**Background**

A university robotics group needs a delivery robot on a power wheelchair base for its own experiments on campus. It will drive itself between buildings with a load. The cargo box and rain cover are a later project, so this machine must prove driving, sensing and stopping first. The group builds one a year in its own metal workshop. The press brake cannot fold a deep U, and the deburring tumbler takes pieces up to 300 mm long.

**Goals**

- Drive with a payload of 23 kg, set on the frame.
- Reach 6 km/h on level paving, climb and hold on a 10° ramp, and cross 20 mm door thresholds.
- Run 4 hours of mixed delivery rounds per charge, on 24 V, with 450 W nominal power (motor output plus all other consumers).
- Stop when anything touches the front, across the full width, and still be able to back away.
- Hold itself when power fails, yet roll freely when someone needs to push it.
- Give the lidar a clear view all round.

**Constraints**

- At most 1,000 mm long and 700 mm wide, for campus doors; at least 60 mm ground clearance.
- At most 75 kg without payload. One end must bear being lifted by hand.
- A latching emergency stop at least 600 mm above the floor, as ISO 13850 asks, with a deliberate restart.
- Batteries must be changeable with the robot on its wheels.
- Use outdoors in dry weather and indoors, 5 to 35 °C.
- Must take the group's stock: 3.00-4 drive tyres (254 mm), 200 × 50 mm caster tyres, a lidar with a 56 mm square base, a 7 inch display with M3 holes on 126 × 66 mm, and a 5 A lead-acid wheelchair charger with a 3-pin XLR plug.
- Materials and bought parts: 4,000 euros at most. The group's own labour is not counted.

The designer's answer:

**What the ramp and the threshold ask**

1. **Loads.** I plan for 65 kg empty and 88 kg loaded, which is 863 N. Batteries and payload lie behind the drive axle, so I estimate 40 % of that (345 N) on the casters. For the drive wheels I allow two thirds (575 N), in case the load sits further forward. Bumps count three times these values.
   - Ramp: 863 × sin 10° = 150 N, plus about 17 N of rolling drag. On a 127 mm radius that is 10.6 N m per wheel.
   - Threshold: a 127 mm wheel on a 20 mm step has a 68 mm lever under half of the 575 N, so 288 N × 0.0684 m = 19.7 N m per wheel for a moment.

**Which end leads**

2. **Drive wheels in front, casters behind.** The larger, steered-by-motor wheels meet a threshold first. Leading casters would be turned aside by a slanting one. A centre drive with casters at both ends needs springing to keep its drive wheels loaded, which costs money. The price of front drive is that load moves to the casters on a climb; the 10° ramp then needs a friction coefficient of about 0.4.

3. **Motors across the robot, end to end.** A lengthwise worm gearmotor about 300 mm long would reach some 270 mm behind the axle. The batteries now start at 103 mm, so the 905 mm length would grow to about 1,070 mm. Wheel-hub motors would fit, but their brakes would have to hold the wheel torque directly. Lying crosswise, the two units leave 16 mm between their brake caps.

**Torque, brake and free rolling**

4. **Motor and gearing.** Each side has a 24 V, 200 W brushed motor at 3,800 rpm, giving 0.5 N m. Two spur stages, 17:85 and 14:70, make 25:1.
   - Wheel torque: 0.5 × 25 × 0.92 = 11.5 N m rated, and about 26 N m at the driver's 25 A limit.
   - Speed: 3,800 / 25 = 152 rpm, or 7.3 km/h.

5. **Brake on the motor shaft.** A spring-applied 2 N m brake gives 2 × 25 = 50 N m at the wheel, so a small bought unit is enough. At that torque the last gear pair carries 50 / 0.04375 = 1,140 N on about 11 mm of full tooth width, roughly 240 MPa at the root. Both gears are case-hardened 16MnCr5.

6. **A sliding output gear for pushing.** A hand lever draws the gear 16 mm along its key, which leaves 1.5 mm between the teeth. A spring pushes it back with 34 N or more, and pointed tooth ends let it enter against a braked pinion. A sensor blocks starting while a gear is out.

7. **Output shaft.** It is 17 mm at the wheel end, in 42CrMo4. A bump puts 864 N at the tyre's middle, 50 mm outside the 6203 bearing: 43.2 N m / 482 mm³ = 90 MPa.

**A frame made from a saw and a laser**

8. **Welded square tube.** The lower frame is 25 × 2 mm S235. Two cross tubes join 6 mm motor plates, whose slots open upward so that each gearmotor drops in. The rails are the weakest section: 345 N × 3 × 0.43 m = 445 N m on two rails of about 1,200 mm³ each is 185 MPa, before the relief from the weight of batteries and payload. A 50 × 3 mm spine carries the payload back to the caster beam.

9. **Casters.** Each swivels on an M12 bolt in two flanged bearings. The beam is spot-faced to 49 mm across their seats, so the stack does not depend on the tube's tolerance. The brake cannot fold a whole fork, so a shallow 5 mm crown has its legs welded on.

10. **Footplate.** Two arms carry a 3 mm plate in front. Lifting there takes about 300 N, and it also carries the bumper.

**Energy, and what must come off to reach it**

11. **Two 12 V, 35 Ah lead-acid batteries.** They weigh 22 kg, but suit the charger and the budget; lithium cells need another charger and cost more. They hold 24 × 35 = 840 Wh. They stand on either side of the post socket, in a folded 2 mm tray.

12. **Deck above the batteries.** Open electronics sit on a 6 mm fibreboard deck, which is cheap and easy to redrill. Three screws release it with the robot on its wheels.

**Touch, sight and stop**

13. **Split bumper.** Two 316 mm strips span the front with a 4 mm gap. Each hangs on a sprung hinge and opens a switch after 1° of its 8°. An open switch or a broken lead blocks forward drive only.

14. **Lidar on a post, above the display.** The post is 670 mm high and lifts the beam to about 740 mm. At 430 mm the display, which reaches 476 mm, would hide about 32° behind. The leads rise inside the post, out of the beam.

15. **Stop chain.** The button drops the contactor, both brakes and the driver's enable input. A separate start button restores them. The stop button looks backward from a box on the post, 610 mm high, as the post is too narrow inside for its contacts. On the shelf behind the deck, where the start button stands, it would be at 354 mm.

**Making one of each**

- Tubes are sawn and drilled; plates are laser-cut, some folded. Motor plates, rear panel, fork pieces and post socket are tumbled, and the longer beam, seat post, tray and footplate have their edges broken by milling.
- Gear cases and lids are milled from 6061-T6, since two of each do not pay for a casting pattern.
- Shafts, hubs, rims and spacers are turned; gears are hobbed.
- Covers are vacuum-formed in 2.3 mm ABS, with drafted sides.
- Bumper holders, display brackets and the stop button's box are printed in PETG, the lidar mount in PA12.
- Bought: motors, brakes, bearings, seals, tyres, batteries, most electronics and fasteners.

**Leads**

- Each battery has an 80 A fuse on its plus terminal. A 60 A breaker on the right fender is the main switch.
- Thin leads run in clips beside the spine and rise through a 25 mm hole in the deck.
- Bumper leads pass through grommets in the footplate.
- The leads of lidar, camera and stop button run inside the post, through rubber grommets in its back.

**Order of assembly and service**

1. Weld and powder-coat the frame.
2. Build the gearmotors on the bench, lower them into the motor plates and bolt them.
3. Fit casters, drive wheels and footplate.
4. Strap in the batteries; fit drive cover, fuses and battery covers.
5. Fit bumpers and seat post, draw the leads through the post, and fit lidar, both buttons and the charging socket.
6. Populate the deck on the bench, lower it and connect it.
7. Test brakes and stops with the wheels raised.

For a battery change, open the breaker, free the deck's leads from their plugs, cable tie, stud and screw terminals, and lift the deck off backward from under the stop button, then the battery covers.

**Check against the brief**

- Payload 23 kg: met for the frame's static strength, 185 MPa in the rails at a threefold bump against 235 MPa yield. The fatigue of their welds is still to be worked out; for the drive, see the ramp. The box's own mounts are still to be designed.
- 6 km/h: met, 7.3 km/h at rated motor speed.
- 10° ramp: not shown for a long climb. The planned 65 kg empty needs 10.6 N m of 11.5 N m rated, too close for an estimated mass; at the full 75 kg it would take about 11.8 N m, just over the rating. Unless the motor proves to bear that heat, the gearing must go to about 28:1, for 12.9 N m and 6.5 km/h. The brake holds 50 N m. Grip is to be tested.
- 20 mm threshold: 19.7 N m against 26 N m peak; to be tested.
- 24 V and 450 W: met, 2 × 200 W plus about 50 W. Motor losses come on top.
- 4 hours: to be tested. Level driving should take about 100 W, or 400 Wh. At a steady 450 W the batteries last under 1.9 hours.
- Front contact: missed for anything that touches only above the hinge, 130 mm high, or below the strip's edge at 83 mm. In between, the switch opens, but the stroke left is too short for most touches; the rest is to be tested. The remaining stroke is about 6 mm at the strip's lower edge and shrinks towards the hinge. Stopping 88 kg from 0.2 m/s at the motors' peak torque takes 4.3 mm on the level, too much for a touch above about 100 mm, and 6.8 mm down the 10° ramp, too much anywhere. The computer slows to that speed wherever the lidar sees something within 1 m of the bumper. From 7.3 km/h that takes about 0.64 m on the level: 0.44 m of braking at peak torque and 0.2 m during one turn of the lidar. The beam passes over whatever is lower than 740 mm, and the bumper does not guard at full speed. The strips must yield straight back instead of hinging, by more than 6.8 mm after the switch opens, and reach from 60 mm up to the display's top at 476 mm, with a contact strip on the post above. Above 0.2 m/s a scanner safety-rated for outdoor use too, looking out through a slot in the strips at shin height, must brake the robot before contact, which may break the 4,000 euros.
- Holding and free rolling: met, grip apart: 50 N m at each wheel against about 11 N m on the ramp, and 1.5 mm between the teeth with the lever up. With a gear out, that wheel has no brake, so on a slope someone must hold the robot. A sign beside each lever says so, and that both go down before anyone lets go.
- Lidar view: met. The beam passes about 264 mm above the display's top, and the lidar's own leads stay below it.
- Size: length met, 905 mm of 1,000 mm. Width met, 636 mm with the casters trailing. If both swing straight outward after a change of direction, it is 2 × (215 + 33 + 100) = 696 mm of 700 mm. That is why the caster stems stand 215 mm from the middle; at 236 mm it would be 738 mm.
- Ground clearance: met, 75 mm under the gear cases against 60 mm.
- Mass: 65 kg estimated; to be weighed.
- Lifting one end: met by calculation, about 17 MPa in each arm and 97 MPa in the plate, held by its side edges, against 235 MPa yield.
- Emergency stop: met. It latches, stands 610 mm high (at least 600 mm asked) and needs the separate start button afterwards. The later cargo box should carry a second button.
- Battery change on its wheels: met; each 196 × 131 mm battery lifts out through 212 × 151 mm of the drive cover's opening.
- Dry use: to be tested over the temperature range. The deck and electronics are open and must stay out of rain.
- Group's stock: met; the wheels are drawn for both tyres, the lidar's seat is 56.6 mm square, the display's holes are 126 × 66 mm apart, and the 3-pin XLR socket has a 7.5 A fuse. The breaker must be closed to charge.
- 4,000 euros: not costed; all parts, scanner included, must be priced before release. Brushed motors, lead-acid batteries, sawn tube and the fibreboard deck serve it.

The frame has no suspension, so one wheel can lose load on uneven ground. That stays open until the group says how uneven its paths are; if a drive wheel can lift there, the caster beam must pivot on the spine.

**Not yet fit to drive among people**

The bumper strips that yield straight back, the contact strip on the post and the scanner have still to be worked out, and the model that follows doesn't have them. They hold up its release.

design.py (build123d, millimetres) builds the pieces and their assembly, and ends with product, the parts list, where each made piece names the folder of its shop programs. Its other words: bodies: what moves as one, the first standing still; joins: how the copies of a body hold; joints: a tree, each at 0 in the pose drawn; stops: copies that meet at the end of a range; couples: gears, screws, belts and cables; followers: pushed along until they touch; rolls: how it runs on the floor; springs: their two ends; cables: drawn only; order: each copy with the way it comes from, and how far; show: about six seconds of the product at work; along: threaded on before the wire is fixed; pushed: stays until it is moved on; carries: the load of its use; yearly: how many are made in a year; spec: the ratings, loads, sizes and flows of such a product; drives: what moves each axis; tools: tool points with their payload. Part 1 of 5:

FILE: design.py
"""Delivery robot on a front-drive power wheelchair base. +x is forward; the drive axle stands at x = 0."""

import math
from functools import cache

from build123d import *


STEEL, ALUMINIUM, GEAR_STEEL, SHAFT_STEEL = "mild steel S235", "aluminium 6061-T6", "case-hardening steel 16MnCr5", "alloy steel 42CrMo4"
STRONG_STEEL = "structural steel S355"
SIDES = (-1, 1)  # right, left
EDGE = 0.5  # lead-in on bores and shaft ends
EDGE_BREAK = 0.3  # cut on the open edges of pieces too long to tumble
HOUSED, SLIP = 0.02, 0.01  # N7 bearing bores in the caster beam, H7 in the gearmotors
CENTRE_D = 3  # centre holes of long shafts
TIGHT = 0.01  # k5 bearing seats
PITCH = {2: 0.4, 3: 0.5, 4: 0.7, 5: 0.8, 6: 1, 8: 1.25, 12: 1.75}  # ISO metric coarse
CLEAR = {3: 3.4, 4: 4.5, 5: 5.5, 6: 6.6, 8: 9}  # ISO 273 clearance holes

# Frame
AXLE_Z = 127
TUBE, TUBE_WALL, TUBE_LOW = 25, 2, 84  # lower frame
TUBE_Z, TUBE_TOP = TUBE_LOW + TUBE / 2, TUBE_LOW + TUBE
CROSS_X = (-78, 80)
PLATE_Y, PLATE_T = 222, 6  # inner face of the motor plates
BEAM, BEAM_WALL, BEAM_X, BEAM_LOW, BEAM_HALF = 50, 3, -487, 217, 240
BEAM_Z, BEAM_TOP = BEAM_LOW + BEAM / 2, BEAM_LOW + BEAM
POST, POST_X, POST_LOW, POST_TOP = 45, -143, 200, 670
POST_GROMMET, POST_LEADS_Z = (22, 17), 400  # hole and bore in the post's back, and where the leads enter
SOCKET_TOP, POST_BOLT_Z = 304, 293
SEAT_X = POST_X + (BEAM - POST) / 2 - TUBE_WALL  # the bolt clamps the seat post to the socket's front wall
RAIL_Y, RAIL_END = (BEAM + TUBE) / 2, -296
ARM_Y, ARM_END, ARM_BOLTS = 100, 215, (135, 200)
TRAY_X, TRAY_L, TRAY_HALF, TRAY_T, TRAY_R = -201, 204, 208, 2, 2
TRAY_SIDE, TRAY_END, TRAY_GAP = 88, 61, 53  # walls above the floor, and half the gap for the rails
STRAP_X, STRAP_W, STRAP_T, STRAP_Z = 36, 25, 1.2, 48  # from the middle of the tray's floor
LEAD_CLIP_AT, LEAD_CLIP_YAW, LEAD_CLIP = (CROSS_X[1], 68), 51, (5, 4.5)  # under the front cross tube; bore and rise
LOOM_CLIPS, LOOM_CLIP = [(-152, 163), (-255, 232)], (18, 16)  # x and z, on the left of socket and spine
LINK_CLIP_X, PLUS_CLIP_AT, HEAVY_CLIP = -196, (-140, 213), (10, 8)  # keep the battery leads off the spine and the socket
FOOT_X, FOOT_HALF, FOOT_T = (96, 227), 214, 3
FOOT_TOP = TUBE_TOP + FOOT_T
SIGN_AT, SIGN = (182, 63), (60, 46)  # beside each freewheel lever
PANEL_X, PANEL_Y, PANEL_Z, PANEL_T = BEAM_X - BEAM / 2, (22, 125), (240, 315), 3  # on the back of the caster beam
SHELF_X, SHELF_Y = -558, 70  # the panel's top is folded aft, clear of the deck
START_AT = (-537, 90)  # x and y on the shelf
STOP_Z, STOP_BOX, STOP_FOOT = 610, (48, 70, 68), 12  # the stop button's box on the seat post: width, height over its feet and depth; the feet's thickness
STOP_SCREWS = [(0, -28), (0, 28)]  # M4, from the button's axis
CHARGE_AT, PANEL_WIRES = (45, 288), (112, 282, 12)  # y and z on the upright, and the size of the hole for the leads
CHARGE_HOLE, CHARGE_SCREWS = 24, [(-9.5, -12), (9.5, 12)]  # D-series XLR cut-out, M3

# Gearmotor. Spots are (forward, up) from the axle; z runs outward from the face between case and lid.
CASE_H, CAVITY_H, LID_T, BOSS_D, BOSS_TOP = 68, 58, 12, 52, 84
SPLIT_Y = PLATE_Y - CASE_H
PINION, LAY_GEAR = (1, 17, 0), (1, 85, 0)  # module, teeth, shift
LAY_PINION, OUTPUT_GEAR = (1.25, 14, 0.3), (1.25, 70, -0.3)
BACKLASH = 0.04
FIRST_RATIO, SECOND_RATIO = LAY_GEAR[1] / PINION[1], OUTPUT_GEAR[1] / LAY_PINION[1]
FIRST_CENTRES, MOTOR_DIP = PINION[0] * (PINION[1] + LAY_GEAR[1]) / 2, 18
AXLE, LAY, SHIFT = (0, 0), (0, LAY_PINION[0] * (LAY_PINION[1] + OUTPUT_GEAR[1]) / 2), (54, 0)
MOTOR = (-FIRST_CENTRES * math.cos(math.radians(MOTOR_DIP)), LAY[1] - FIRST_CENTRES * math.sin(math.radians(MOTOR_DIP)))
LID_SCREWS = [(34, -41), (50, 28), (37, 90), (-37, 90), (-54, -10), (-34, -41)]  # M5
LID_THREAD = 15
JACK_SCREWS = [(44, -31), (-48, 81)]  # M5 threads that push the lid off its sealant
DOWELS, DOWEL_D, DOWEL_DEEP = [(51, -20), (-60, 70)], 4, 8
DOWEL_FLOAT = 0.5  # room each way along the slot that takes the second dowel in the lid
CASE_BOLTS = [(x, y) for x in (-36, 36) for y in (-24, 24)]  # M6
SENSOR_SCREWS = [(0, -21), (0, 21)]  # M3
SHIFT_WALL, SHIFT_FLAT, SHIFT_CORNER = SHIFT[0] + 18, 8, 10  # the flat front of the case: x, half width and corner radius
CASE_RIM = [(*AXLE, 52), (*LID_SCREWS[0], 7), *((SHIFT_WALL - SHIFT_CORNER, side * SHIFT_FLAT, SHIFT_CORNER) for side in SIDES), (*LID_SCREWS[2], 7), (*LAY, 51), (*LID_SCREWS[3], 7), (*MOTOR, 41), (*LID_SCREWS[5], 7)]
CAVITY = [(*AXLE, 47), (*SHIFT, 12), (*LAY, 46), (*MOTOR, 29)]
B6203, B6001, B6000, B608 = (17, 40, 12), (12, 28, 8), (10, 26, 8), (8, 22, 7)  # bore, outside, width
OUTPUT_SEAL, MOTOR_SEAL = (22, 35, 7), (10, 22, 7)  # DIN 3760
RELIEF = (20, 1.5)  # diameter and depth behind the layshaft's blind seat in the case
BEARING_LOW = CAVITY_H + 6  # the 6203 takes the wheel's thrust, between a shoulder and a circlip
SHAFT_COLLAR = (23, CAVITY_H + 1)  # the hub nut clamps the 6203's inner ring against it: diameter and start
CIRCLIP_T, CIRCLIP_GROOVE = 1.75, (42.5, 1.85)  # DIN 472, 40 mm
WAVE = (23, 27.6, 0.3, 1.4)  # both lid bearings float on wave washers: bore, outside, sheet, working height
MAGNET_SEAT, MAGNET_ROOM = 1, (12, LID_T - 1)  # the magnet stands proud of the steel shaft, 2 from the sensor
MOTOR_D, MOTOR_L, MOTOR_PCD, MOTOR_SINK = 80, 100, 56, (9.5, 5.5)
BRAKE_D, BRAKE_L, BRAKE_PCD = 76, 32, 66
CAP_T, CAP_LEAD = 2, (6, 16)  # brake cap: wall; diameter and height of the lead hole
PINION_Z, PINION_PIN = (0.5, 13.5, 22.5), 18  # teeth and hub
LAY_GEAR_Z, LAY_PINION_Z = (1, 13), (30.5, 46.5)
OUTPUT_GEAR_Z, GROOVE_Z, GROOVE_D, COLLAR_D = (31, 45, 57.5), (48.8, 53.2), 30, 38
KEY_LAY, KEY_FEATHER, KEY_HUB, KEY_BRAKE = (4, 10, 7), (6, 32, 39), (5, 25, 105.5), (3, 10, -107)  # DIN 6885: width, length, middle
KEY_DEPTHS = {3: (1.8, 1.4), 4: (2.5, 1.8), 5: (3, 2.3), 6: (3.5, 2.8)}  # DIN 6885: in shaft and hub
KEY_SLIDE = 0.08  # D10 keyway in the sliding gear
POINTING = 60  # degrees of the roofs on the tooth ends that meet
SLIDE_D, SHAFT_END, THREAD_Z = 20, 144, 124
SHIFT_D, SHIFT_TRAVEL, SHIFT_STOP, SHIFT_END, SHIFT_COLLAR = 10, 16, 17.5, 84, 12.5
FORK_Z, FORK_PIN, FORK_HUB = (49, 53), 54, 18
SHIFT_SPRING_D, SHIFT_SPRING_WIRE, SHIFT_SPRING_FREE, SHIFT_SPRING_COILS = 16, 1.5, 73, 12  # 34 N in mesh, 56 N out
MESH_SENSOR_Z, MESH_SENSOR_GAP, MESH_SENSOR = 53, 1, (8, 1, 30)  # it sees the fork's hub while the gear is in mesh: thread, pitch, length
LEVER_D, LEVER_L, LEVER_EYE, LEVER_H = 8, 110, (18, 9), 17  # a DIN 444 swing bolt, and its height over the lid
LEVER_REST, LEVER_SWING, KNOB_AT = 8, 42, 98  # down drives, up is freewheel
GATE_R, GATE_T, GATE_FLOOR, GATE_TOP, GATE_HORN = 41, 3, 12, 40, 6

# Drive wheel, along the same z
TYRE_R, WHEEL_Z = AXLE_Z, 120
BEAD_R, BEAD_HALF = 4 * 25.4 / 2, 27  # the 2.10-4 rim of a 3.00-4 tyre
TREADS, WHEEL_TURN = 56, 11
SIDEWALL_RIBS = [(72, 34.3), (101, 41.3)]  # radius and half width
STRETCHED = 0.975  # a tyre's free bore over its seat
RIM_D, RIM_FLANGE, WEB_T = 132, 5, 6
RIM_FACE = WHEEL_Z + BEAD_HALF + RIM_FLANGE
HUB_D, HUB_Z, HUB_FLANGE_D, HUB_FLANGE_T = 32, (86, 126), 92, 8
WHEEL_PCD, RECESS_D, RECESS_Z, CAP_BORE = 74, 24, 130, 38
FINGERS, FINGER_D, FINGER_T, FINGER_L, FINGER_GAP = 8, CAP_BORE - 0.2, 1.5, 14, 6  # the cap's spring fingers
BARB_D, BARB_TIP_D, FINGER_TIP = CAP_BORE + 0.8, CAP_BORE - 0.8, RIM_FACE - FINGER_L
BARB_Z = [FINGER_TIP + rise for rise in (2.2, 2.7, 3.3)]  # ends of the 20 degree lead-in, the crest and the 40 degree back
CAP_GROOVE = (BARB_D + 0.4, FINGER_TIP - 0.4, BARB_Z[1] + 0.5)
BRIM_D, BRIM_T, PRY_DEEP = CAP_BORE + 4, 2.5, 1.2
WINDOW, WINDOW_ANGLES = [(30, 0, 6), (47, -17, 7), (27, 0, 30), (47, 17, 7)], range(45, 360, 90)
WINDOW_DEEP, WINDOW_THROUGH = 3, [WINDOW[0], (38.5, -8.5, 6.5), (27, 0, 20), (38.5, 8.5, 6.5)]  # a window goes through only inside the bead seat
VALVE_SLOT = (57, 20, 7, 2)  # radius, length, width, depth

# Casters
STEM_Y, SWIVEL, TRAIL, CASTER_R = 215, -8, 33, 100
FORK_HALF, FORK_T, FORK_R, CROWN_X = 42, 5, 8, (-22, 32)
SWIVEL_SPAN, SPOT_FACE_D = BEAM - 1, 32  # the beam is spot-faced to size for the bearings' flanges
CROWN_TOP, STEM_HOLE = BEAM_Z - SWIVEL_SPAN / 2 - 5, 12.2
FORK_SEAM = 188  # the legs are welded to the crown: the press brake cannot fold so deep a U
FORK_LEG = [(CROWN_X[0], 184, 10), (-50, 150, 30), (-60, 78, 20), (10, 82, 50), (CROWN_X[1], 165, 60)]
FORK_HOLES = [(-TRAIL, CASTER_R, 8.4), (-39, 130, 6.5), (-25, 165, 6.5), (-11, 135, 12), (2, 172, 12)]
CASTER_HUB_D, CASTER_SEAT_D, CASTER_HUB_W, HUB_BORE = 112, 100, 20, 18
CASTER_DISH, CASTER_PCD = (17, 47, 11), 66  # inner and outer radius, floor

# Covers
COVER_WALL, COVER_FOOT, COVER_HALF, COVER_DRAFT = 2.3, 83, 302, 4
COVER_FLOOR = 60  # the form runs on below the rim
FENDER_R = 154
COVER_RINGS = [(84, 124, 14), (96, 118.5, 10), (114, 118.5, 12), (125, 113, 10), (203, 113, 6), (212, FENDER_R, 16), (289, FENDER_R, 12), (325, 111, 0)]  # y, radius about the axle, blend
NOSE = [[(30, -40, 40), (122, -40, 40), (122, 40, 40), (30, 40, 40)], [(30, -28, 231), (110, -28, 207), (110, 28, 207), (30, 28, 231)]]
NOSE_R, RIB_Y, RIB_R, RIB_SHIFT, RIB_THICK = 14, 27, 116.5, -9, 9
SKIRT = [(-100, 290, 0), (-143, 290, 0), (-143, 227, 36), (-322, 227, 14)]
SKIRT_POST, SKIRT_POST_X = 40, -281
SKIRT_TOP = TUBE_TOP + SKIRT_POST + COVER_WALL
OPENING = [(-93, 213, 10.5), (-305, 213, 10.5), (-305, 62, 10.5), (-268, 62, 6), (-268, 28, 6), (-345, 28, 10.5)]
SKIRT_NOTCH, FENDER_TIP, FRONT_TRIM = (-290, -240, 95), 100, (90, FOOT_HALF + 2)
LEVER_SLOT_X, LEVER_SLOT_Y, LEVER_SLOT_R = 95, (100, 132), 10.5  # low in the drum's front, for the freewheel levers
BATTERY, BATTERY_Y, TERMINAL = (196, 131, 160), 138.5, (75, 40, 14)  # BCI U1
BATTERY_TOP = TUBE_LOW + BATTERY[2]
FUSE, FUSE_BUSH = (21, 11), (15, 2.4, 8.2, 8)  # terminal fuse: side and height; its bush: flange and collar
PAD, PAD_AT = (80, 80, 45), (-226, 155)
GRIP_W, GRIP_Z, GRIP_T = 25, (2, 42), 3.7  # hook-and-loop pads hold the drum on the gear cases: width, ends from the lid, thickness of a half
GRIP_R = COVER_RINGS[4][1] - COVER_WALL
HOOD_WALL, HOOD_LOW, HOOD_Y, HOOD_L, HOOD_DRAFT = 2.3, 162, (60, 211.5), 211, 2.6
HOOD_TOP = BATTERY_TOP + PAD[2] + HOOD_WALL
HUMP_X, HUMP_Y, HUMP_TOP = (-184, -101.5), 205.5, 304
BREAKER_Y, BREAKER_LEAN, BREAKER, SADDLE_T = -257, -3, (78, 55, 7), 6.5
BREAKER_SCREWS, BREAKER_STUDS = [(-31, -17), (31, 17)], [(-31, 9), (29, -18)]

# Bumper, about its hinge
HINGE_X, HINGE_Y, HINGE_Z, HINGE_HOLE, SWING = 241, 160, 130, 4.2, 8
BRACKET_T, BRACKET_X, EAR_Y, EAR_HALF = 2.5, (-37, -15, 29), 20, 6.5
BRACKET_Z = TUBE_TOP - HINGE_Z
BRACKET_BOLTS, WIRE_HOLE = [(-24, -22), (-24, 22)], (-24, 0, 7)
HOLDER_X, HOLDER_HALF, HOLDER_TOP, HOLDER_END = (9, 33), 47, 8, 8
HOLDER_LOW = BRACKET_X[2] * math.sin(math.radians(SWING)) + BRACKET_Z * math.cos(math.radians(SWING))  # meets the bracket at full swing
SWITCH_X, SWITCH_Z, SWITCH_T = 21.4, -3.5, 6.4
PLUNGER_X, PLUNGER_FREE, PLUNGER_HELD, PLUNGER_END = 2.5, 8.9, 8.1, 7.9  # from the switch's holes; it lets go at 8.5
TRIP_AT, TRIP_HEAD, TRIP_L = (21, 6), (16, 3.5), 35  # the screw's head holds the plunger down until the flap moves
SPRING_AT, SPRING_D, SPRING_WIRE, SPRING_L, SPRING_FREE, SPRING_COILS = (21, -9.5), 7, 0.8, 15, 21, 7  # 13 N
SPRING_POCKET = SPRING_D + 1.4
STRIP = (316, 56, 3)
STRIP_SCREWS = [(y, z) for y in (-43, 43) for z in (-5, -19)]  # from the middle of the strip's upper edge
STRIP_SINK = 6.4  # the heads lie below the strip's face, so that a wall never bears on them

# Deck and electronics
DECK_X, DECK_HALF, DECK_T, DECK_TOP = (-513, -195), 222, 6, 341
DECK_LOW = DECK_TOP - DECK_T
BEARER_W, BEARER_T, BEARER_X, BEARER_Y, DECK_POST_Y = 30, 8, -225, (-160, 200), 148
DECK_POST_D, DECK_POST_L, DECK_POST_THREAD = 16, DECK_LOW - BEARER_T - BEAM_TOP, 18
DECK_PILLAR_D, PEG_D, PEG_L, PEG_COLLAR, PEG_SPIGOT = 32, 16, 24, 8, 10  # the front pillar drops over a peg on the spine
PEG_SCREW_Z = 13  # over the peg's collar; the screw goes in from behind
DISPLAY_AT, DISPLAY_LEAN, DISPLAY_HOLES = (-486, 423.5), 24, (126, 66)  # 7 inch panel's M3 pattern
STAND_W, STAND_T, STAND_BACK, STAND_TOP, STAND_FOOT, STAND_SCREWS = 32, 12, 9, 62, (-424, 10), (BEAM_X, -440)
STAND_FOOT_HOLES = (-475, STAND_SCREWS[1])
MOUNT, MOUNT_H, MOUNT_FLOOR, MOUNT_ROOF, MOUNT_SPIGOT, MOUNT_BOLT = 72, 36, 5, (26, 31), 25, -13
MOUNT_LEADS = (11, -8, 11)  # two channels for leads through the spigot: size, x, and y on either side
LIDAR, LIDAR_H, LIDAR_SCREWS = 56, 24, [(-23, -23), (23, 23)]
CAMERA_Z, CAMERA_SCREWS = 15.5, (-10, 10)
COMPUTER_AT, COMPUTER, COMPUTER_SCREWS = (-384, -6), (68, 92, 25), [(-22, -34), (22, 34)]
BOARD_AT, BOARD, BOARD_HOLES, STANDOFF = (-372, -4), (76, 40, 1.6), (68, 32), 8
BOARD_PLUGS = {  # x, y and poles of keyed plugs, of which no two kinds fit each other
    "supply": (-32.5, 0, 2),
    "coil": (-24, -14.5, 2),
    "driver": (-13, -14.5, 3),
    "right gearmotor": (2, -14.5, 5),
    "left gearmotor": (19.5, -14.5, 5),
    "panel": (-19.5, 15.5, 6),
    "bumpers": (18.5, 15.5, 4),
}
BOARD_HEADER = (0.5, 16, 6)
DRIVER_AT, DRIVER, DRIVER_SCREWS = (-261, 5), (105, 100), [(x, y) for x in (-36, 36) for y in (-40, 40)]
RECEIVER_AT, RECEIVER = (-381, -104), (34, 48)
COMPASS_AT, COMPASS = (-333, -103), (25, 34)
BLOCK_AT, BLOCK_SCREWS = (BEARER_X, -129), [(0, -14), (0, 14)]
DIODE_Y, DIODE, DIODE_TABS = 85, (29, 7.6), 9  # under the front bearer: side and height, and the tabs' half pitch
CONVERTER_AT, CONVERTER, CONVERTER_SCREWS = (-318, 184), (100, 70, 22), [(-38, 0), (38, 0)]
ANTENNA_AT, TIE_AT = (-457, 180), (BEARER_X, 155)
ADAPTER_ENDS = ((-386, -224, 363), (-334, -244, 301))


# Drawing aids
def outline(corners, inset=0):
    """A face from anticlockwise corners (x, y) or (x, y, radius), moved in by inset."""
    points = [Vector(*c[:2]) for c in corners]
    edges, ends = [], []
    for k, c in enumerate(corners):
        a, b = (points[k] - points[k - 1]).normalized(), (points[(k + 1) % len(points)] - points[k]).normalized()
        turn = math.atan2(a.cross(b).Z, a.dot(b))
        left = Vector(-a.Y - b.Y, a.X + b.X).normalized()
        p = points[k] + left * inset / math.cos(turn / 2)
        r = c[2] - math.copysign(1, turn) * inset if len(c) > 2 and c[2] else 0
        run = r * abs(math.tan(turn / 2))
        ends.append((p - a * run, p + left * math.copysign(r, turn) * (1 / math.cos(turn / 2) - 1), p + b * run))
    for k, (start, mid, end) in enumerate(ends):
        if (start - ends[k - 1][2]).length > 1e-6:
            edges.append(Edge.make_line(ends[k - 1][2], start))
        if (end - start).length > 1e-6:
            edges.append(Edge.make_three_point_arc(start, mid, end))
    return Face(Wire(edges))


def oblong(x0, x1, y0, y1, r=0, inset=0):
    return outline([(x0, y0, r), (x1, y0, r), (x1, y1, r), (x0, y1, r)], inset)


def both_ways(half):
    """Corners on the +y side, led by their mirror images."""
    return [(x, -y, *r) for x, y, *r in half[::-1]] + list(half)


def belt(circles):
    """The face inside a band laid anticlockwise round circles (x, y, radius)."""
    following = circles[1:] + circles[:1]
    normals = [math.atan2(b[1] - a[1], b[0] - a[0]) - math.acos((a[2] - b[2]) / math.dist(a[:2], b[:2])) for a, b in zip(circles, following)]

    def on(c, angle):
        return (c[0] + c[2] * math.cos(angle), c[1] + c[2] * math.sin(angle))

    edges = []
    for k, (a, b) in enumerate(zip(circles, following)):
        start, sweep = normals[k - 1], (normals[k] - normals[k - 1]) % math.tau
        edges += [Edge.make_three_point_arc(*(on(a, start + f * sweep) for f in (0, 0.5, 1))), Edge.make_line(on(a, normals[k]), on(b, normals[k]))]
    return Face(Wire(edges))


def ring_of(pcd, count, start=0):
    return [(pcd / 2 * math.cos(a), pcd / 2 * math.sin(a)) for a in (math.radians(start + 360 * k / count) for k in range(count))]


def corners_of(width, height):
    return [(x * width / 2, y * height / 2) for x in SIDES for y in SIDES]


def about(centre, spots):
    return [(centre[0] + x, centre[1] + y) for x, y in spots]


def block(x0, x1, y0, y1, z0, z1, r=0, mode=Mode.ADD):
    return extrude(Pos(0, 0, z0) * oblong(x0, x1, y0, y1, r), z1 - z0, dir=(0, 0, 1), mode=mode)


def slab(width, depth, z0, z1, r=0, mode=Mode.ADD):
    return block(-width / 2, width / 2, -depth / 2, depth / 2, z0, z1, r, mode)


def pins(d, z0, z1, spots=((0, 0),), plane=Plane.XY, mode=Mode.ADD):
    """Cylinders along the plane's z."""
    with Locations(*[plane.location * Pos(x, y, (z0 + z1) / 2) for x, y in spots]):
        Cylinder(d / 2, abs(z1 - z0), mode=mode)


def holes(d, z0, z1, spots=((0, 0),), plane=Plane.XY):
    pins(d, z0, z1, spots, plane, Mode.SUBTRACT)


def tapped(d, z0, z1, spots=((0, 0),), plane=Plane.XY):
    """Blind threads from z0 to z1, drilled three pitches deeper."""
    holes(d, z0, z1, spots, plane)
    holes(d - PITCH[d], z1, z1 + math.copysign(3 * PITCH[d], z1 - z0), spots, plane)


def seat(d, mouth, floor, spot=(0, 0), plane=Plane.XY):
    """A bore with a lead-in at its mouth."""
    way = math.copysign(EDGE, floor - mouth)
    shape = outline([(0, mouth), (d / 2 + EDGE, mouth), (d / 2, mouth + way), (d / 2, floor), (0, floor)])
    add(plane.location * Pos(*spot) * Solid.revolve(Plane.XZ * shape, 360, Axis.Z), mode=Mode.SUBTRACT)


def spin(profile, mode=Mode.ADD):
    """Revolves corners (radius, z) about z."""
    revolve(Plane.XZ * outline(profile), Axis.Z, mode=mode)


def centre_hole(end):
    """For the tailstock, in an end face that looks up."""
    spin([(0, end - CENTRE_D / 2), (CENTRE_D / 2, end), (0, end)], Mode.SUBTRACT)


def stepped(start, outside, inside=(), edge=EDGE):
    """A turned section: steps (diameter, end) outside and inside, rising from start, with its outer corners chamfered."""

    def stairs(steps):
        return [(d / 2, z) for (d, end), begin in zip(steps, [start] + [s[1] for s in steps]) for z in (begin, end)]

    points, section = stairs(outside) + stairs(inside or [(0, outside[-1][1])])[::-1], []
    for k, p in enumerate(points):
        a, b = Vector(*p) - Vector(*points[k - 1]), Vector(*points[(k + 1) % len(points)]) - Vector(*p)
        if p[0] and a.cross(b).Z > 0 and min(a.length, b.length) > 2.2 * edge:
            section += [tuple(Vector(*p) - a.normalized() * edge)[:2], tuple(Vector(*p) + b.normalized() * edge)[:2]]
        else:
            section.append(p)
    return section


def tip_d(gear):
    module, teeth, shift = gear
    return module * (teeth + 2 + 2 * shift)


def tooth_face(gear):
    """Involute teeth of 20 degrees, the first on +x, running a little past their tips."""
    module, teeth, shift = gear
    pitch, angle = module * teeth / 2, math.radians(20)
    base, root = pitch * math.cos(angle), tip_d(gear) / 2 - 2.25 * module
    tip = root + 2.4 * module
    half = (module * (math.pi / 2 + 2 * shift * math.tan(angle)) - BACKLASH) / (2 * pitch) + math.tan(angle) - angle

    def flank(r, k, side):
        roll = math.acos(min(1, base / r))
        a = math.tau * k / teeth + side * (half - math.tan(roll) + roll)
        return (r * math.cos(a), r * math.sin(a))

    low, edges = max(base, root), []
    for k in range(teeth):
        for side in SIDES:
            edges.append(Edge.make_three_point_arc(*(flank(r, k, side) for r in (low, (low + tip) / 2, tip))))
            if low > root:
                edges.append(Edge.make_line(flank(root, k, side), flank(low, k, side)))
        edges += [Edge.make_line(flank(tip, k, -1), flank(tip, k, 1)), Edge.make_line(flank(root, k, 1), flank(root, k + 1, -1))]
    return Face(Wire(edges))


def hob(gear, z0, z1):
    """Takes the gaps between the teeth out of a blank."""
    gaps = Face(Wire.make_circle(tip_d(gear) / 2 + 1)) - tooth_face(gear)
    extrude(Pos(0, 0, z0) * gaps, z1 - z0, dir=(0, 0, 1), mode=Mode.SUBTRACT)


def roof_of(gear):
    """A pointed tooth end: its inner and outer radius, half width and height."""
    half = 1.3 * gear[0]
    return tip_d(gear) / 2 - 2.2 * gear[0], tip_d(gear) / 2 + 1, half, half * math.tan(math.radians(POINTING))


def point_teeth(gear, end, way):
    """Grinds a roof on each tooth's end; way is 1 where that end looks up."""
    inner, outer, half, height = roof_of(gear)
    wedges = [Plane.YZ.offset(inner) * outline([(0, end), (side * half, end - way * height), (side * half, end + way)]) for side in SIDES]
    roof = [Solid.extrude(wedge, (outer - inner, 0, 0)) for wedge in wedges]
    add([Rot(0, 0, 360 * k / gear[1]) * wedge for k in range(gear[1]) for wedge in roof], mode=Mode.SUBTRACT)


def key_floor(key, d):
    return d / 2 - KEY_DEPTHS[key[0]][0]


def key_roof(key, d):
    return d / 2 + KEY_DEPTHS[key[0]][1]


def key_slot(key, d, tight=0):
    width, length, middle = key
    ends = [(0, middle + way * (length - width) / 2, (width - tight) / 2) for way in SIDES]
    extrude(Plane.YZ.offset(key_floor(key, d)) * belt(ends), width, dir=(1, 0, 0), mode=Mode.SUBTRACT)


def keyway(key, d, z0, z1, play=0):
    half = (key[0] + play) / 2
    block(0, key_roof(key, d), -half, half, z0, z1, mode=Mode.SUBTRACT)


def square_tube(size, wall, length):
    slab(size, size, 0, length, 2 * wall)
    slab(size - 2 * wall, size - 2 * wall, 0, length, wall, Mode.SUBTRACT)


def fold(plane, half, inner, thickness, radius):
    """A bend of 90 degrees, from a sheet whose inside is the plane's y = 0 up to a wall whose inside is x = inner."""
    quarter = [Edge.make_circle(r, start_angle=270, end_angle=360) for r in (radius, radius + thickness)]
    section = Face(Wire([*quarter, *(Edge.make_line(quarter[0] @ t, quarter[1] @ t) for t in (0, 1))]))
    extrude(plane.location * Pos(inner - radius, radius, half[0]) * section, half[1] - half[0], dir=plane.z_dir)


def upright(x, y):
    """The upright plane whose own x points along (x, y)."""
    return Plane((0, 0, 0), x_dir=(x, y, 0), z_dir=(y, -x, 0))


ALONG_X, ALONG_Y = Plane.YZ, Plane.XZ  # spots are (y, z) and (x, z)

# Frame. Tubes run along their own z; ACROSS holds each hole's size in the upper (or front) wall and the one opposite, and its distance from the tube's start.
# The wider holes pass a screw's head or a sleeve, so that no screw squeezes a tube
CROSS_L, RAIL_L = 2 * PLATE_Y, CROSS_X[0] - TUBE / 2 - RAIL_END
TIE_L, ARM_START = CROSS_X[1] - CROSS_X[0] - TUBE, CROSS_X[1] + TUBE / 2
SPINE_START = BEAM_X + BEAM / 2
SPINE_L = POST_X - BEAM / 2 - SPINE_START
ACCESS, SWIVEL_SEAT, SLEEVE, SLEEVE_HOLE = 9, B6001[1] - HOUSED, (6.4, 10), 10.2
ACROSS = {
    "rail": [(CLEAR[4], ACCESS, SKIRT_POST_X - RAIL_END)],
    "arm": [(CLEAR[6], SLEEVE_HOLE, x - ARM_START) for x in ARM_BOLTS],
    "socket": [(CLEAR[6], SLEEVE_HOLE, POST_BOLT_Z - TUBE_LOW)],
    "post": [(CLEAR[6], SLEEVE_HOLE, POST_BOLT_Z - POST_LOW), (CLEAR[5], CLEAR[5], POST_TOP + MOUNT_BOLT - POST_LOW), *((ACCESS, CLEAR[4], STOP_Z + y - POST_LOW) for _, y in STOP_SCREWS)],
    "spine": [(PEG_SPIGOT, PEG_SPIGOT, BEARER_X - SPINE_START)],
    "beam": [(*sizes, BEAM_HALF + side * y) for *sizes, y in ((CLEAR[6], SLEEVE_HOLE, DECK_POST_Y), (SWIVEL_SEAT, SWIVEL_SEAT, STEM_Y)) for side in SIDES],
}


def drilled_tube(size, wall, length, across=()):
    with BuildPart() as tube:
        square_tube(size, wall, length)
        for upper, lower, z in across:
            holes(upper, 0, size, [(0, z)], ALONG_X)
            holes(lower, -size, 0, [(0, z)], ALONG_X)
    return tube.part


@cache
def make_cross_tube():
    return drilled_tube(TUBE, TUBE_WALL, CROSS_L)


@cache
def make_frame_rail():
    return drilled_tube(TUBE, TUBE_WALL, RAIL_L, ACROSS["rail"])


@cache
def make_frame_tie():
    return drilled_tube(TUBE, TUBE_WALL, TIE_L)


@cache
def make_footplate_arm():
    return drilled_tube(TUBE, TUBE_WALL, ARM_END - ARM_START, ACROSS["arm"])


@cache
def make_post_socket():
    return drilled_tube(BEAM, TUBE_WALL, SOCKET_TOP - TUBE_LOW, ACROSS["socket"])


@cache
def make_seat_post():
    with BuildPart() as post:
        add(drilled_tube(POST, TUBE_WALL, POST_TOP - POST_LOW, ACROSS["post"]))
        holes(POST_GROMMET[0], -POST, 0, [(0, z - POST_LOW) for z in (POST_LEADS_Z, STOP_Z)], ALONG_X)
    return post.part


@cache
def make_spine():
    return drilled_tube(BEAM, BEAM_WALL, SPINE_L, ACROSS["spine"])


@cache
def make_caster_beam():
    with BuildPart() as beam:
        add(drilled_tube(BEAM, BEAM_WALL, 2 * BEAM_HALF, ACROSS["beam"]))
        for wall in SIDES:
            holes(SPOT_FACE_D, wall * SWIVEL_SPAN / 2, wall * BEAM, [(0, BEAM_HALF + side * STEM_Y) for side in SIDES], ALONG_X)
    return beam.part


@cache
def make_motor_plate():
    """The gear case's boss drops into the slot; the front horn stays clear of the shift rail."""
    rear, front, slot = CROSS_X[0] - TUBE / 2 - 6, CROSS_X[1] + TUBE / 2 + 6, BOSS_D / 2 + 0.2
    low, high, horn = TUBE_LOW - AXLE_Z - 6, TUBE_TOP - AXLE_Z + 6, 46
    corners = [(rear, low, 4), (front, low, 4), (front, high, 4), (horn, high, 5), (horn, 36, 8), (slot, 36, 3), (slot, -slot, slot), (-slot, -slot, slot), (-slot, 36, 3), (-horn, 36, 8), (rear, high, 4)]
    with BuildPart() as plate:
        extrude(outline(corners), PLATE_T)
        holes(CLEAR[6], 0, PLATE_T, CASE_BOLTS)
    return plate.part


PANEL_BEND = (PANEL_X - 2 * PANEL_T, PANEL_Z[1] - 2 * PANEL_T)  # x where the shelf begins, z where the upright ends
SHELF_HOLES = [(*START_AT, 16.2)]
PANEL_HOLES = [(*CHARGE_AT, CHARGE_HOLE), PANEL_WIRES]
CHARGE_THREADS = [(CHARGE_AT[0] + x, CHARGE_AT[1] - y) for x, y in CHARGE_SCREWS]


@cache
def make_rear_panel():
    """The start button stands on its shelf behind the deck, open from above."""
    (right, left), (low, top), back = PANEL_Y, PANEL_Z, PANEL_X - PANEL_T
    with BuildPart() as panel:
        extrude(Plane.YZ.offset(back) * outline([(right, low, 3), (left, low, 3), (left, PANEL_BEND[1]), (right, PANEL_BEND[1], 3)]), PANEL_T, dir=(1, 0, 0))
        fold(Plane((0, 0, top - PANEL_T), x_dir=(1, 0, 0), z_dir=(0, 1, 0)), (SHELF_Y, left), back, PANEL_T, PANEL_T)
        extrude(Pos(0, 0, top) * outline([(SHELF_X, SHELF_Y, 10), (PANEL_BEND[0], SHELF_Y), (PANEL_BEND[0], left), (SHELF_X, left, 10)]), PANEL_T, dir=(0, 0, -1))
        for x, y, d in SHELF_HOLES:
            holes(d, top - PANEL_T, top, [(x, y)])
        for y, z, d in PANEL_HOLES:
            holes(d, back, PANEL_X, [(y, z)], ALONG_X)
        holes(3, back, PANEL_X, CHARGE_THREADS, ALONG_X)
    return panel.part


TRAY_INNER = (TRAY_L / 2 - TRAY_T, TRAY_HALF - TRAY_T)
TRAY_FLAT = (TRAY_INNER[0] - TRAY_R, TRAY_INNER[1] - TRAY_R)
TRAY_SPAN = (TRAY_FLAT[0] - 3, TRAY_FLAT[1] - 3)  # half lengths of the walls, which leave a relief at each corner
TRAY_HOLES = [(SKIRT_POST_X - TRAY_X, side * RAIL_Y, ACCESS) for side in SIDES]
STRAP_IN, STRAP_SLOT = BATTERY_Y - BATTERY[1] / 2, (STRAP_W + 3, 4)


@cache
def make_battery_tray():
    (x, y), (along, across) = TRAY_FLAT, TRAY_SPAN
    walls = [((0, side), (-along, along), TRAY_INNER[1], TRAY_SIDE) for side in SIDES]
    walls += [((-1, 0), (-across, across), TRAY_INNER[0], TRAY_END), ((1, 0), (-across, -TRAY_GAP), TRAY_INNER[0], TRAY_END), ((1, 0), (TRAY_GAP, across), TRAY_INNER[0], TRAY_END)]
    with BuildPart() as tray:
        slab(2 * along, 2 * y, -TRAY_T, 0)
        slab(2 * x, 2 * across, -TRAY_T, 0)
        block(along, x, -TRAY_GAP, TRAY_GAP, -TRAY_T, 0, mode=Mode.SUBTRACT)
        for way, span, inner, height in walls:
            plane = upright(*way)
            fold(plane, span, inner, TRAY_T, TRAY_R)
            extrude(plane.offset(span[0]) * oblong(inner, inner + TRAY_T, TRAY_R, height), span[1] - span[0], dir=plane.z_dir)
        for hx, hy, d in TRAY_HOLES:
            holes(d, -TRAY_T, 0, [(hx, hy)])
        with Locations(*[(STRAP_X, side * (STRAP_IN - STRAP_T / 2), 0) for side in SIDES]):
            Box(*STRAP_SLOT, 3 * TRAY_T, mode=Mode.SUBTRACT)
        with Locations((STRAP_X, 0, STRAP_Z)):
            Box(STRAP_SLOT[0], 2 * TRAY_HALF, STRAP_SLOT[1], mode=Mode.SUBTRACT)
    return tray.part


ARM_SPOTS = [(x, side * ARM_Y) for side in SIDES for x in ARM_BOLTS]
BRACKET_SPOTS = [spot for side in SIDES for spot in about((HINGE_X, side * HINGE_Y), BRACKET_BOLTS)]


@cache
def make_footplate():
    with BuildPart() as plate:
        block(*FOOT_X, -FOOT_HALF, FOOT_HALF, 0, FOOT_T, 3)
        holes(CLEAR[6], 0, FOOT_T, ARM_SPOTS)
        holes(CLEAR[5], 0, FOOT_T, BRACKET_SPOTS)
        holes(WIRE_HOLE[2], 0, FOOT_T, [(HINGE_X + WIRE_HOLE[0], side * HINGE_Y) for side in SIDES])
    return plate.part


# Gearmotor
MOTOR_SCREWS = ring_of(MOTOR_PCD, 4, 45)
BRAKE_SCREWS = ring_of(BRAKE_PCD, 3)
BEARING_TOP = BEARING_LOW + B6203[2]
LID_FLOOR = -B6001[2] - WAVE[3]


@cache
def cavity_face():
    with BuildSketch() as room:
        for x, y, r in CAVITY:
            with Locations((x, y)):
                Circle(r)
        fillet([v for v in room.vertices() if sum(abs(math.dist((v.X, v.Y), c[:2]) - c[2]) < 1e-4 for c in CAVITY) > 1], 4)
    return room.face()


@cache
def make_right_gear_case():
    room = cavity_face()
    with BuildPart() as case:
        extrude(belt(CASE_RIM), CASE_H, dir=(0, 0, 1))
        spin([(0, CASE_H), (BOSS_D / 2, CASE_H), (BOSS_D / 2, BOSS_TOP - EDGE), (BOSS_D / 2 - EDGE, BOSS_TOP), (0, BOSS_TOP)])
        extrude(room, CAVITY_H, dir=(0, 0, 1), mode=Mode.SUBTRACT)
        seat(B6203[1] + SLIP, CAVITY_H, BEARING_TOP)
        holes(CIRCLIP_GROOVE[0], BEARING_LOW - CIRCLIP_GROOVE[1], BEARING_LOW)
        seat(OUTPUT_SEAL[1], BOSS_TOP, BEARING_TOP)
        seat(B6000[1] + SLIP, CAVITY_H, LAY_FLOOR, LAY)
        holes(RELIEF[0], LAY_FLOOR, LAY_FLOOR + RELIEF[1], [LAY])
        holes(SHIFT_D, CAVITY_H, CASE_H, [SHIFT])
        holes(6, CAVITY_H, CASE_H, CASE_BOLTS)
        tapped(5, 0, LID_THREAD, LID_SCREWS)
        holes(DOWEL_D, 0, DOWEL_DEEP + 1, DOWELS)
        holes(MESH_SENSOR[0], SHIFT[0], SHIFT_WALL, [(0, MESH_SENSOR_Z)], ALONG_X)
    return case.part


@cache
def make_left_gear_case():
    with BuildPart() as case:
        add(make_right_gear_case().mirror(Plane.YZ))
    return case.part


def dowel_slot_face():
    """It points at the first dowel, which locates the lid; the second only keeps it from turning."""
    first, second = (Vector(*spot) for spot in DOWELS)
    ends = [second + (second - first).normalized() * way * DOWEL_FLOAT for way in SIDES]
    return belt([(end.X, end.Y, DOWEL_D / 2) for end in ends])


@cache
def make_right_gear_lid():
    with BuildPart() as lid:
        extrude(belt(CASE_RIM), LID_T, dir=(0, 0, -1))
        for spot in (AXLE, LAY):
            seat(B6001[1] + SLIP, 0, LID_FLOOR, spot)
        holes(MAGNET_ROOM[0], -MAGNET_ROOM[1], 0)
        seat(MOTOR_SEAL[1], 0, -LID_T, MOTOR)
        seat(SHIFT_D, 0, -LID_T, SHIFT)
        holes(CLEAR[5], -LID_T, 0, LID_SCREWS + about(MOTOR, MOTOR_SCREWS))
        holes(MOTOR_SINK[0], -MOTOR_SINK[1], 0, about(MOTOR, MOTOR_SCREWS))
        holes(DOWEL_D, -LID_T, 0, DOWELS[:1])
        extrude(dowel_slot_face(), LID_T, dir=(0, 0, -1), mode=Mode.SUBTRACT)
        holes(3, -LID_T, 0, SENSOR_SCREWS)
        holes(5, -LID_T, 0, JACK_SCREWS)
    return lid.part


@cache
def make_left_gear_lid():
    with BuildPart() as lid:
        add(make_right_gear_lid().mirror(Plane.YZ))
    return lid.part


LAY_FLOOR = CAVITY_H + 6  # the bearing stands 2 proud of the floor
LAY_SHOULDER = LAY_FLOOR - B6000[2]
PINION_BORE, PINION_HUB, THREAD_RELIEF, MAGNET = 8, 14, (9.4, 3.5), (6, 3)
SLIDE_SEAT, HUB_SEAT, RAIL_D = SLIDE_D - 0.05, B6203[0] - 0.03, SHIFT_D - 0.05  # running and slip fits
PINION_SECTION = stepped(PINION_Z[0], [(tip_d(PINION), PINION_Z[1]), (PINION_HUB, PINION_Z[2])], [(PINION_BORE, PINION_Z[2])], 0.3)
LAY_GEAR_SECTION = stepped(LAY_GEAR_Z[0], [(tip_d(LAY_GEAR), LAY_GEAR_Z[1])], [(B6001[0], LAY_GEAR_Z[1])], 0.3)
LAYSHAFT_SECTION = stepped(-B6001[2], [(B6001[0] + TIGHT, LAY_GEAR_Z[1]), (14.5, LAY_PINION_Z[0]), (tip_d(LAY_PINION), LAY_PINION_Z[1]), (14.5, LAY_SHOULDER), (B6000[0] + TIGHT, LAY_FLOOR)])
OUTPUT_GEAR_SECTION = stepped(OUTPUT_GEAR_Z[0], [(tip_d(OUTPUT_GEAR), OUTPUT_GEAR_Z[1]), (COLLAR_D, OUTPUT_GEAR_Z[2])], [(SLIDE_D, OUTPUT_GEAR_Z[2])])
OUTPUT_SHAFT_SECTION = stepped(-B6001[2], [(B6001[0] + TIGHT, 0), (15, 15), (SLIDE_SEAT, SHAFT_COLLAR[1]), (SHAFT_COLLAR[0], BEARING_LOW), (B6203[0] + TIGHT, BEARING_TOP), (HUB_SEAT, THREAD_Z), (12, SHAFT_END)])
SEAL_SLEEVE_SECTION = stepped(BEARING_TOP, [(OUTPUT_SEAL[0], HUB_Z[0])], [(B6203[0], HUB_Z[0])])
JOURNAL_D, JOURNAL_Z = LEVER_D - 0.05, [-LID_T - LEVER_H + way * (LEVER_EYE[1] + 0.2) / 2 for way in SIDES]  # the lever turns on the rail's end
SHIFT_RAIL_SECTION = stepped(JOURNAL_Z[0], [(JOURNAL_D, JOURNAL_Z[1]), (RAIL_D, SHIFT_STOP), (SHIFT_COLLAR, FORK_Z[0]), (RAIL_D, SHIFT_END)], edge=0.3)
BRAKE_CAP_SECTION = stepped(1, [(BRAKE_D + 2 + 2 * CAP_T, BRAKE_L + CAP_T)], [(BRAKE_D + 2, BRAKE_L), (0, BRAKE_L + CAP_T)])


@cache
def make_motor_pinion():
    with BuildPart() as pinion:
        spin(PINION_SECTION)
        hob(PINION, *PINION_Z[:2])
        holes(3, -10, 10, [(0, PINION_PIN)], ALONG_X)
    return pinion.part


@cache
def make_lay_gear():
    with BuildPart() as gear:
        spin(LAY_GEAR_SECTION)
        hob(LAY_GEAR, *LAY_GEAR_Z)
        keyway(KEY_LAY, B6001[0], *LAY_GEAR_Z)
    return gear.part


@cache
def make_layshaft():
    with BuildPart() as shaft:
        spin(LAYSHAFT_SECTION)
        hob(LAY_PINION, *LAY_PINION_Z)
        point_teeth(LAY_PINION, LAY_PINION_Z[0], -1)
        key_slot(KEY_LAY, B6001[0])
    return shaft.part


@cache
def make_output_gear():
    """Slides out of mesh on the feather key, so that the robot can be pushed; its pointed teeth find their own way back."""
    with BuildPart() as gear:
        spin(OUTPUT_GEAR_SECTION)
        hob(OUTPUT_GEAR, *OUTPUT_GEAR_Z[:2])
        point_teeth(OUTPUT_GEAR, OUTPUT_GEAR_Z[1], 1)
        revolve(Plane.XZ * oblong(GROOVE_D / 2, COLLAR_D, *GROOVE_Z), Axis.Z, mode=Mode.SUBTRACT)
        keyway(KEY_FEATHER, SLIDE_D, OUTPUT_GEAR_Z[0], OUTPUT_GEAR_Z[2], KEY_SLIDE)
    return gear.part


@cache
def make_output_shaft():
    with BuildPart() as shaft:
        spin(OUTPUT_SHAFT_SECTION)
        revolve(Plane.XZ * oblong(THREAD_RELIEF[0] / 2, 7, THREAD_Z, THREAD_Z + THREAD_RELIEF[1]), Axis.Z, mode=Mode.SUBTRACT)
        key_slot(KEY_FEATHER, SLIDE_D)
        key_slot(KEY_HUB, B6203[0])
        holes(MAGNET[0] + 0.1, -B6001[2], MAGNET_SEAT - B6001[2])
        centre_hole(SHAFT_END)
    return shaft.part


def plain_turned(section):
    with BuildPart() as piece:
        spin(section)
    return piece.part


@cache
def make_seal_sleeve():
    return plain_turned(SEAL_SLEEVE_SECTION)


SHIFT_THREAD = 11  # M4 for the lever


@cache
def make_shift_rail():
    """Its collar guides the spring, carries the fork, and stops on the lid."""
    with BuildPart() as rail:
        spin(SHIFT_RAIL_SECTION)
        tapped(4, JOURNAL_Z[0], JOURNAL_Z[0] + SHIFT_THREAD)
        holes(3, -SHIFT_D, SHIFT_D, [(0, FORK_PIN)], ALONG_Y)
        centre_hole(SHIFT_END)
    return rail.part


def coil(outside, wire, length):
    with BuildPart() as spring:
        pins(outside, 0, length)
        holes(outside - 2 * wire, 0, length)
    return spring.part


@cache
def make_shift_spring():
    """Between lid and fork: it pushes the gear into mesh and keeps it there."""
    return coil(SHIFT_SPRING_D, SHIFT_SPRING_WIRE, FORK_Z[0])


@cache
def shift_fork_face():
    """About the rail; the tines lie on either side of the gear's groove."""
    throat, tine, hub = GROOVE_D / 2 + 0.5, GROOVE_D / 2 + 7, FORK_HUB / 2
    tip, gear = -SHIFT[0] - 5, -SHIFT[0]
    return outline(both_ways([(hub, hub, hub), (-14, hub, 12), (gear + 12, tine, 16), (tip, tine, 2), (tip, throat, 2), (gear + throat, throat, throat)]))


@cache
def make_shift_fork():
    face = shift_fork_face()
    with BuildPart() as fork:
        extrude(Pos(0, 0, FORK_Z[0]) * face, FORK_Z[1] - FORK_Z[0], dir=(0, 0, 1))
        block(-FORK_HUB / 2, FORK_HUB / 2, -FORK_HUB / 2, FORK_HUB / 2, FORK_Z[1], CAVITY_H, FORK_HUB / 2)
        holes(SHIFT_D, FORK_Z[0], CAVITY_H)
        holes(3, -FORK_HUB, FORK_HUB, [(0, FORK_PIN)], ALONG_Y)
    return fork.part


# The gate stands on the lid under two of its screws. Its x points along the middle of the lever's swing, its z away from the lid.
GATE_TURN, GATE_SCREWS = LEVER_REST + LEVER_SWING / 2, LID_SCREWS[:2]
GATE_HOLES = [(*tuple(Vector(x - SHIFT[0], y).rotate(Axis.Z, -GATE_TURN))[:2], CLEAR[5]) for x, y in GATE_SCREWS] + [(0, 0, SHIFT_D + 2)]
GATE_GAP = (GATE_R + GATE_T) * math.tan(math.radians(LEVER_SWING / 2)) + LEVER_D / 2 / math.cos(math.radians(LEVER_SWING / 2))  # the horns stop the lever
GATE_HALF, GATE_NOTCH = GATE_GAP + GATE_HORN, LEVER_H - LEVER_D / 2 + SHIFT_TRAVEL
GATE_RAMP = [(GATE_GAP, GATE_NOTCH, 1), (14, GATE_NOTCH, 2), (11.3, GATE_NOTCH + 1.4, 2), (-15, GATE_FLOOR, 4), (-GATE_GAP, GATE_FLOOR, 1)]  # notch, crest and foot
GATE_EDGE = [(GATE_HALF, GATE_TOP, 2), (GATE_GAP, GATE_TOP, 2), *GATE_RAMP, (-GATE_GAP, GATE_TOP, 2), (-GATE_HALF, GATE_TOP, 2)]
GATE_FOOT = [(GATE_R - GATE_T, GATE_HALF), (31, GATE_HALF, 6), (7, 36, 7), (-48, -27, 6), (-37, -37, 6), (2, -13, 10), (31, -GATE_HALF, 6), (GATE_R - GATE_T, -GATE_HALF)]  # clear of the cross tube


@cache
def make_left_lever_gate():
    """Raised, the lever climbs the ramp, draws the gear out of mesh and rests in the notch. Lowered, it leaves the gear to its spring."""
    with BuildPart() as gate:
        extrude(outline(GATE_FOOT), GATE_T, dir=(0, 0, 1))
        fold(upright(1, 0).shift_origin((0, 0, GATE_T)), (-GATE_HALF, GATE_HALF), GATE_R, GATE_T, GATE_T)
        extrude(Plane.YZ.offset(GATE_R) * outline([(-GATE_HALF, 2 * GATE_T), (GATE_HALF, 2 * GATE_T), *GATE_EDGE]), GATE_T, dir=(1, 0, 0))
        for x, y, d in GATE_HOLES:
            holes(d, 0, GATE_T, [(x, y)])
    return gate.part


@cache
def make_right_lever_gate():
    with BuildPart() as gate:
        add(make_left_lever_gate().mirror(Plane.XZ))
    return gate.part


@cache
def make_brake_cap():
    with BuildPart() as cap:
        spin(BRAKE_CAP_SECTION)
        holes(CLEAR[4], BRAKE_L, BRAKE_L + CAP_T, BRAKE_SCREWS)
        holes(CAP_LEAD[0], -BRAKE_D, 0, [(0, CAP_LEAD[1])], ALONG_X)
    return cap.part


# Drive wheel
WHEEL_BOLTS = ring_of(WHEEL_PCD, 4)
WEB_Z, RIM_BACK = WHEEL_Z - WEB_T, WHEEL_Z - BEAD_HALF - RIM_FLANGE
WHEEL_HUB_SECTION = stepped(HUB_Z[0], [(HUB_D, WEB_Z - HUB_FLANGE_T), (HUB_FLANGE_D, WEB_Z), (HUB_D - 0.1, HUB_Z[1])], [(B6203[0], HUB_Z[1])])
INNER_RIM_SECTION = stepped(RIM_BACK, [(RIM_D, RIM_BACK + RIM_FLANGE), (2 * BEAD_R, WHEEL_Z)], [(2 * BEAD_R - 8, WEB_Z), (HUB_D, WHEEL_Z)])
OUTER_RIM_SECTION = stepped(WHEEL_Z, [(2 * BEAD_R, RIM_FACE - RIM_FLANGE), (RIM_D, RIM_FACE)], [(HUB_D, HUB_Z[1]), (CAP_BORE, RIM_FACE)], 1)
FINGER_BORE, CAP_TOP = FINGER_D - 2 * FINGER_T, RIM_FACE + BRIM_T

HUB_CAP_SECTION = [(BARB_TIP_D / 2, FINGER_TIP), (BARB_D / 2, BARB_Z[0]), (BARB_D / 2, RIM_FACE), (BRIM_D / 2, RIM_FACE), (BRIM_D / 2, CAP_TOP - 0.8), (BRIM_D / 2 - 0.8, CAP_TOP), (0, CAP_TOP), (0, RIM_FACE), (FINGER_BORE / 2, RIM_FACE), (FINGER_BORE / 2, FINGER_TIP)]
PRY_FROM = CAP_BORE / 2 - 1


@cache
def make_wheel_hub():
    with BuildPart() as hub:
        spin(WHEEL_HUB_SECTION)
        keyway(KEY_HUB, B6203[0], *HUB_Z)
        holes(8, WEB_Z - HUB_FLANGE_T, WEB_Z, WHEEL_BOLTS)
    return hub.part


@cache
def make_inner_rim():
    with BuildPart() as rim:
        spin(INNER_RIM_SECTION)
        holes(CLEAR[8], WEB_Z, WHEEL_Z, WHEEL_BOLTS)
    return rim.part


def valve_face():
    radius, length, width, _ = VALVE_SLOT
    return belt([(radius, way * (length - width) / 2, width / 2) for way in SIDES])


@cache
def make_outer_rim():
    with BuildPart() as rim:
        spin(OUTER_RIM_SECTION)
        holes(*CAP_GROOVE)
        holes(CLEAR[8], WHEEL_Z, RECESS_Z, WHEEL_BOLTS)
        holes(RECESS_D, RECESS_Z, RIM_FACE, WHEEL_BOLTS)
        for window, deep in ((WINDOW, WINDOW_DEEP), (WINDOW_THROUGH, RIM_FACE - WHEEL_Z)):
            extrude([Pos(0, 0, RIM_FACE) * Rot(0, 0, a) * belt(window) for a in WINDOW_ANGLES], deep, dir=(0, 0, -1), mode=Mode.SUBTRACT)
        extrude(Pos(0, 0, RIM_FACE) * valve_face(), VALVE_SLOT[3], dir=(0, 0, -1), mode=Mode.SUBTRACT)
    return rim.part


@cache
def make_hub_cap():
    """Its fingers snap into the groove in the outer rim with 30 N, and let go with 60; a notch under the brim takes a screwdriver."""
    with BuildPart() as cap:
        spin(HUB_CAP_SECTION)
        spin([(BARB_D / 2, BARB_Z[1]), (BARB_D / 2, RIM_FACE), (FINGER_D / 2, RIM_FACE), (FINGER_D / 2, BARB_Z[2])], Mode.SUBTRACT)
        with Locations((0, 0, RIM_FACE - FINGER_L / 2)):
            with PolarLocations(FINGER_D / 2, FINGERS):
                Box(FINGER_GAP, FINGER_GAP, FINGER_L, mode=Mode.SUBTRACT)
        extrude(Pos(0, 0, RIM_FACE) * belt([(x, 0, FINGER_GAP / 2) for x in (PRY_FROM, BRIM_D)]), PRY_DEEP, dir=(0, 0, 1), mode=Mode.SUBTRACT)
    return cap.part
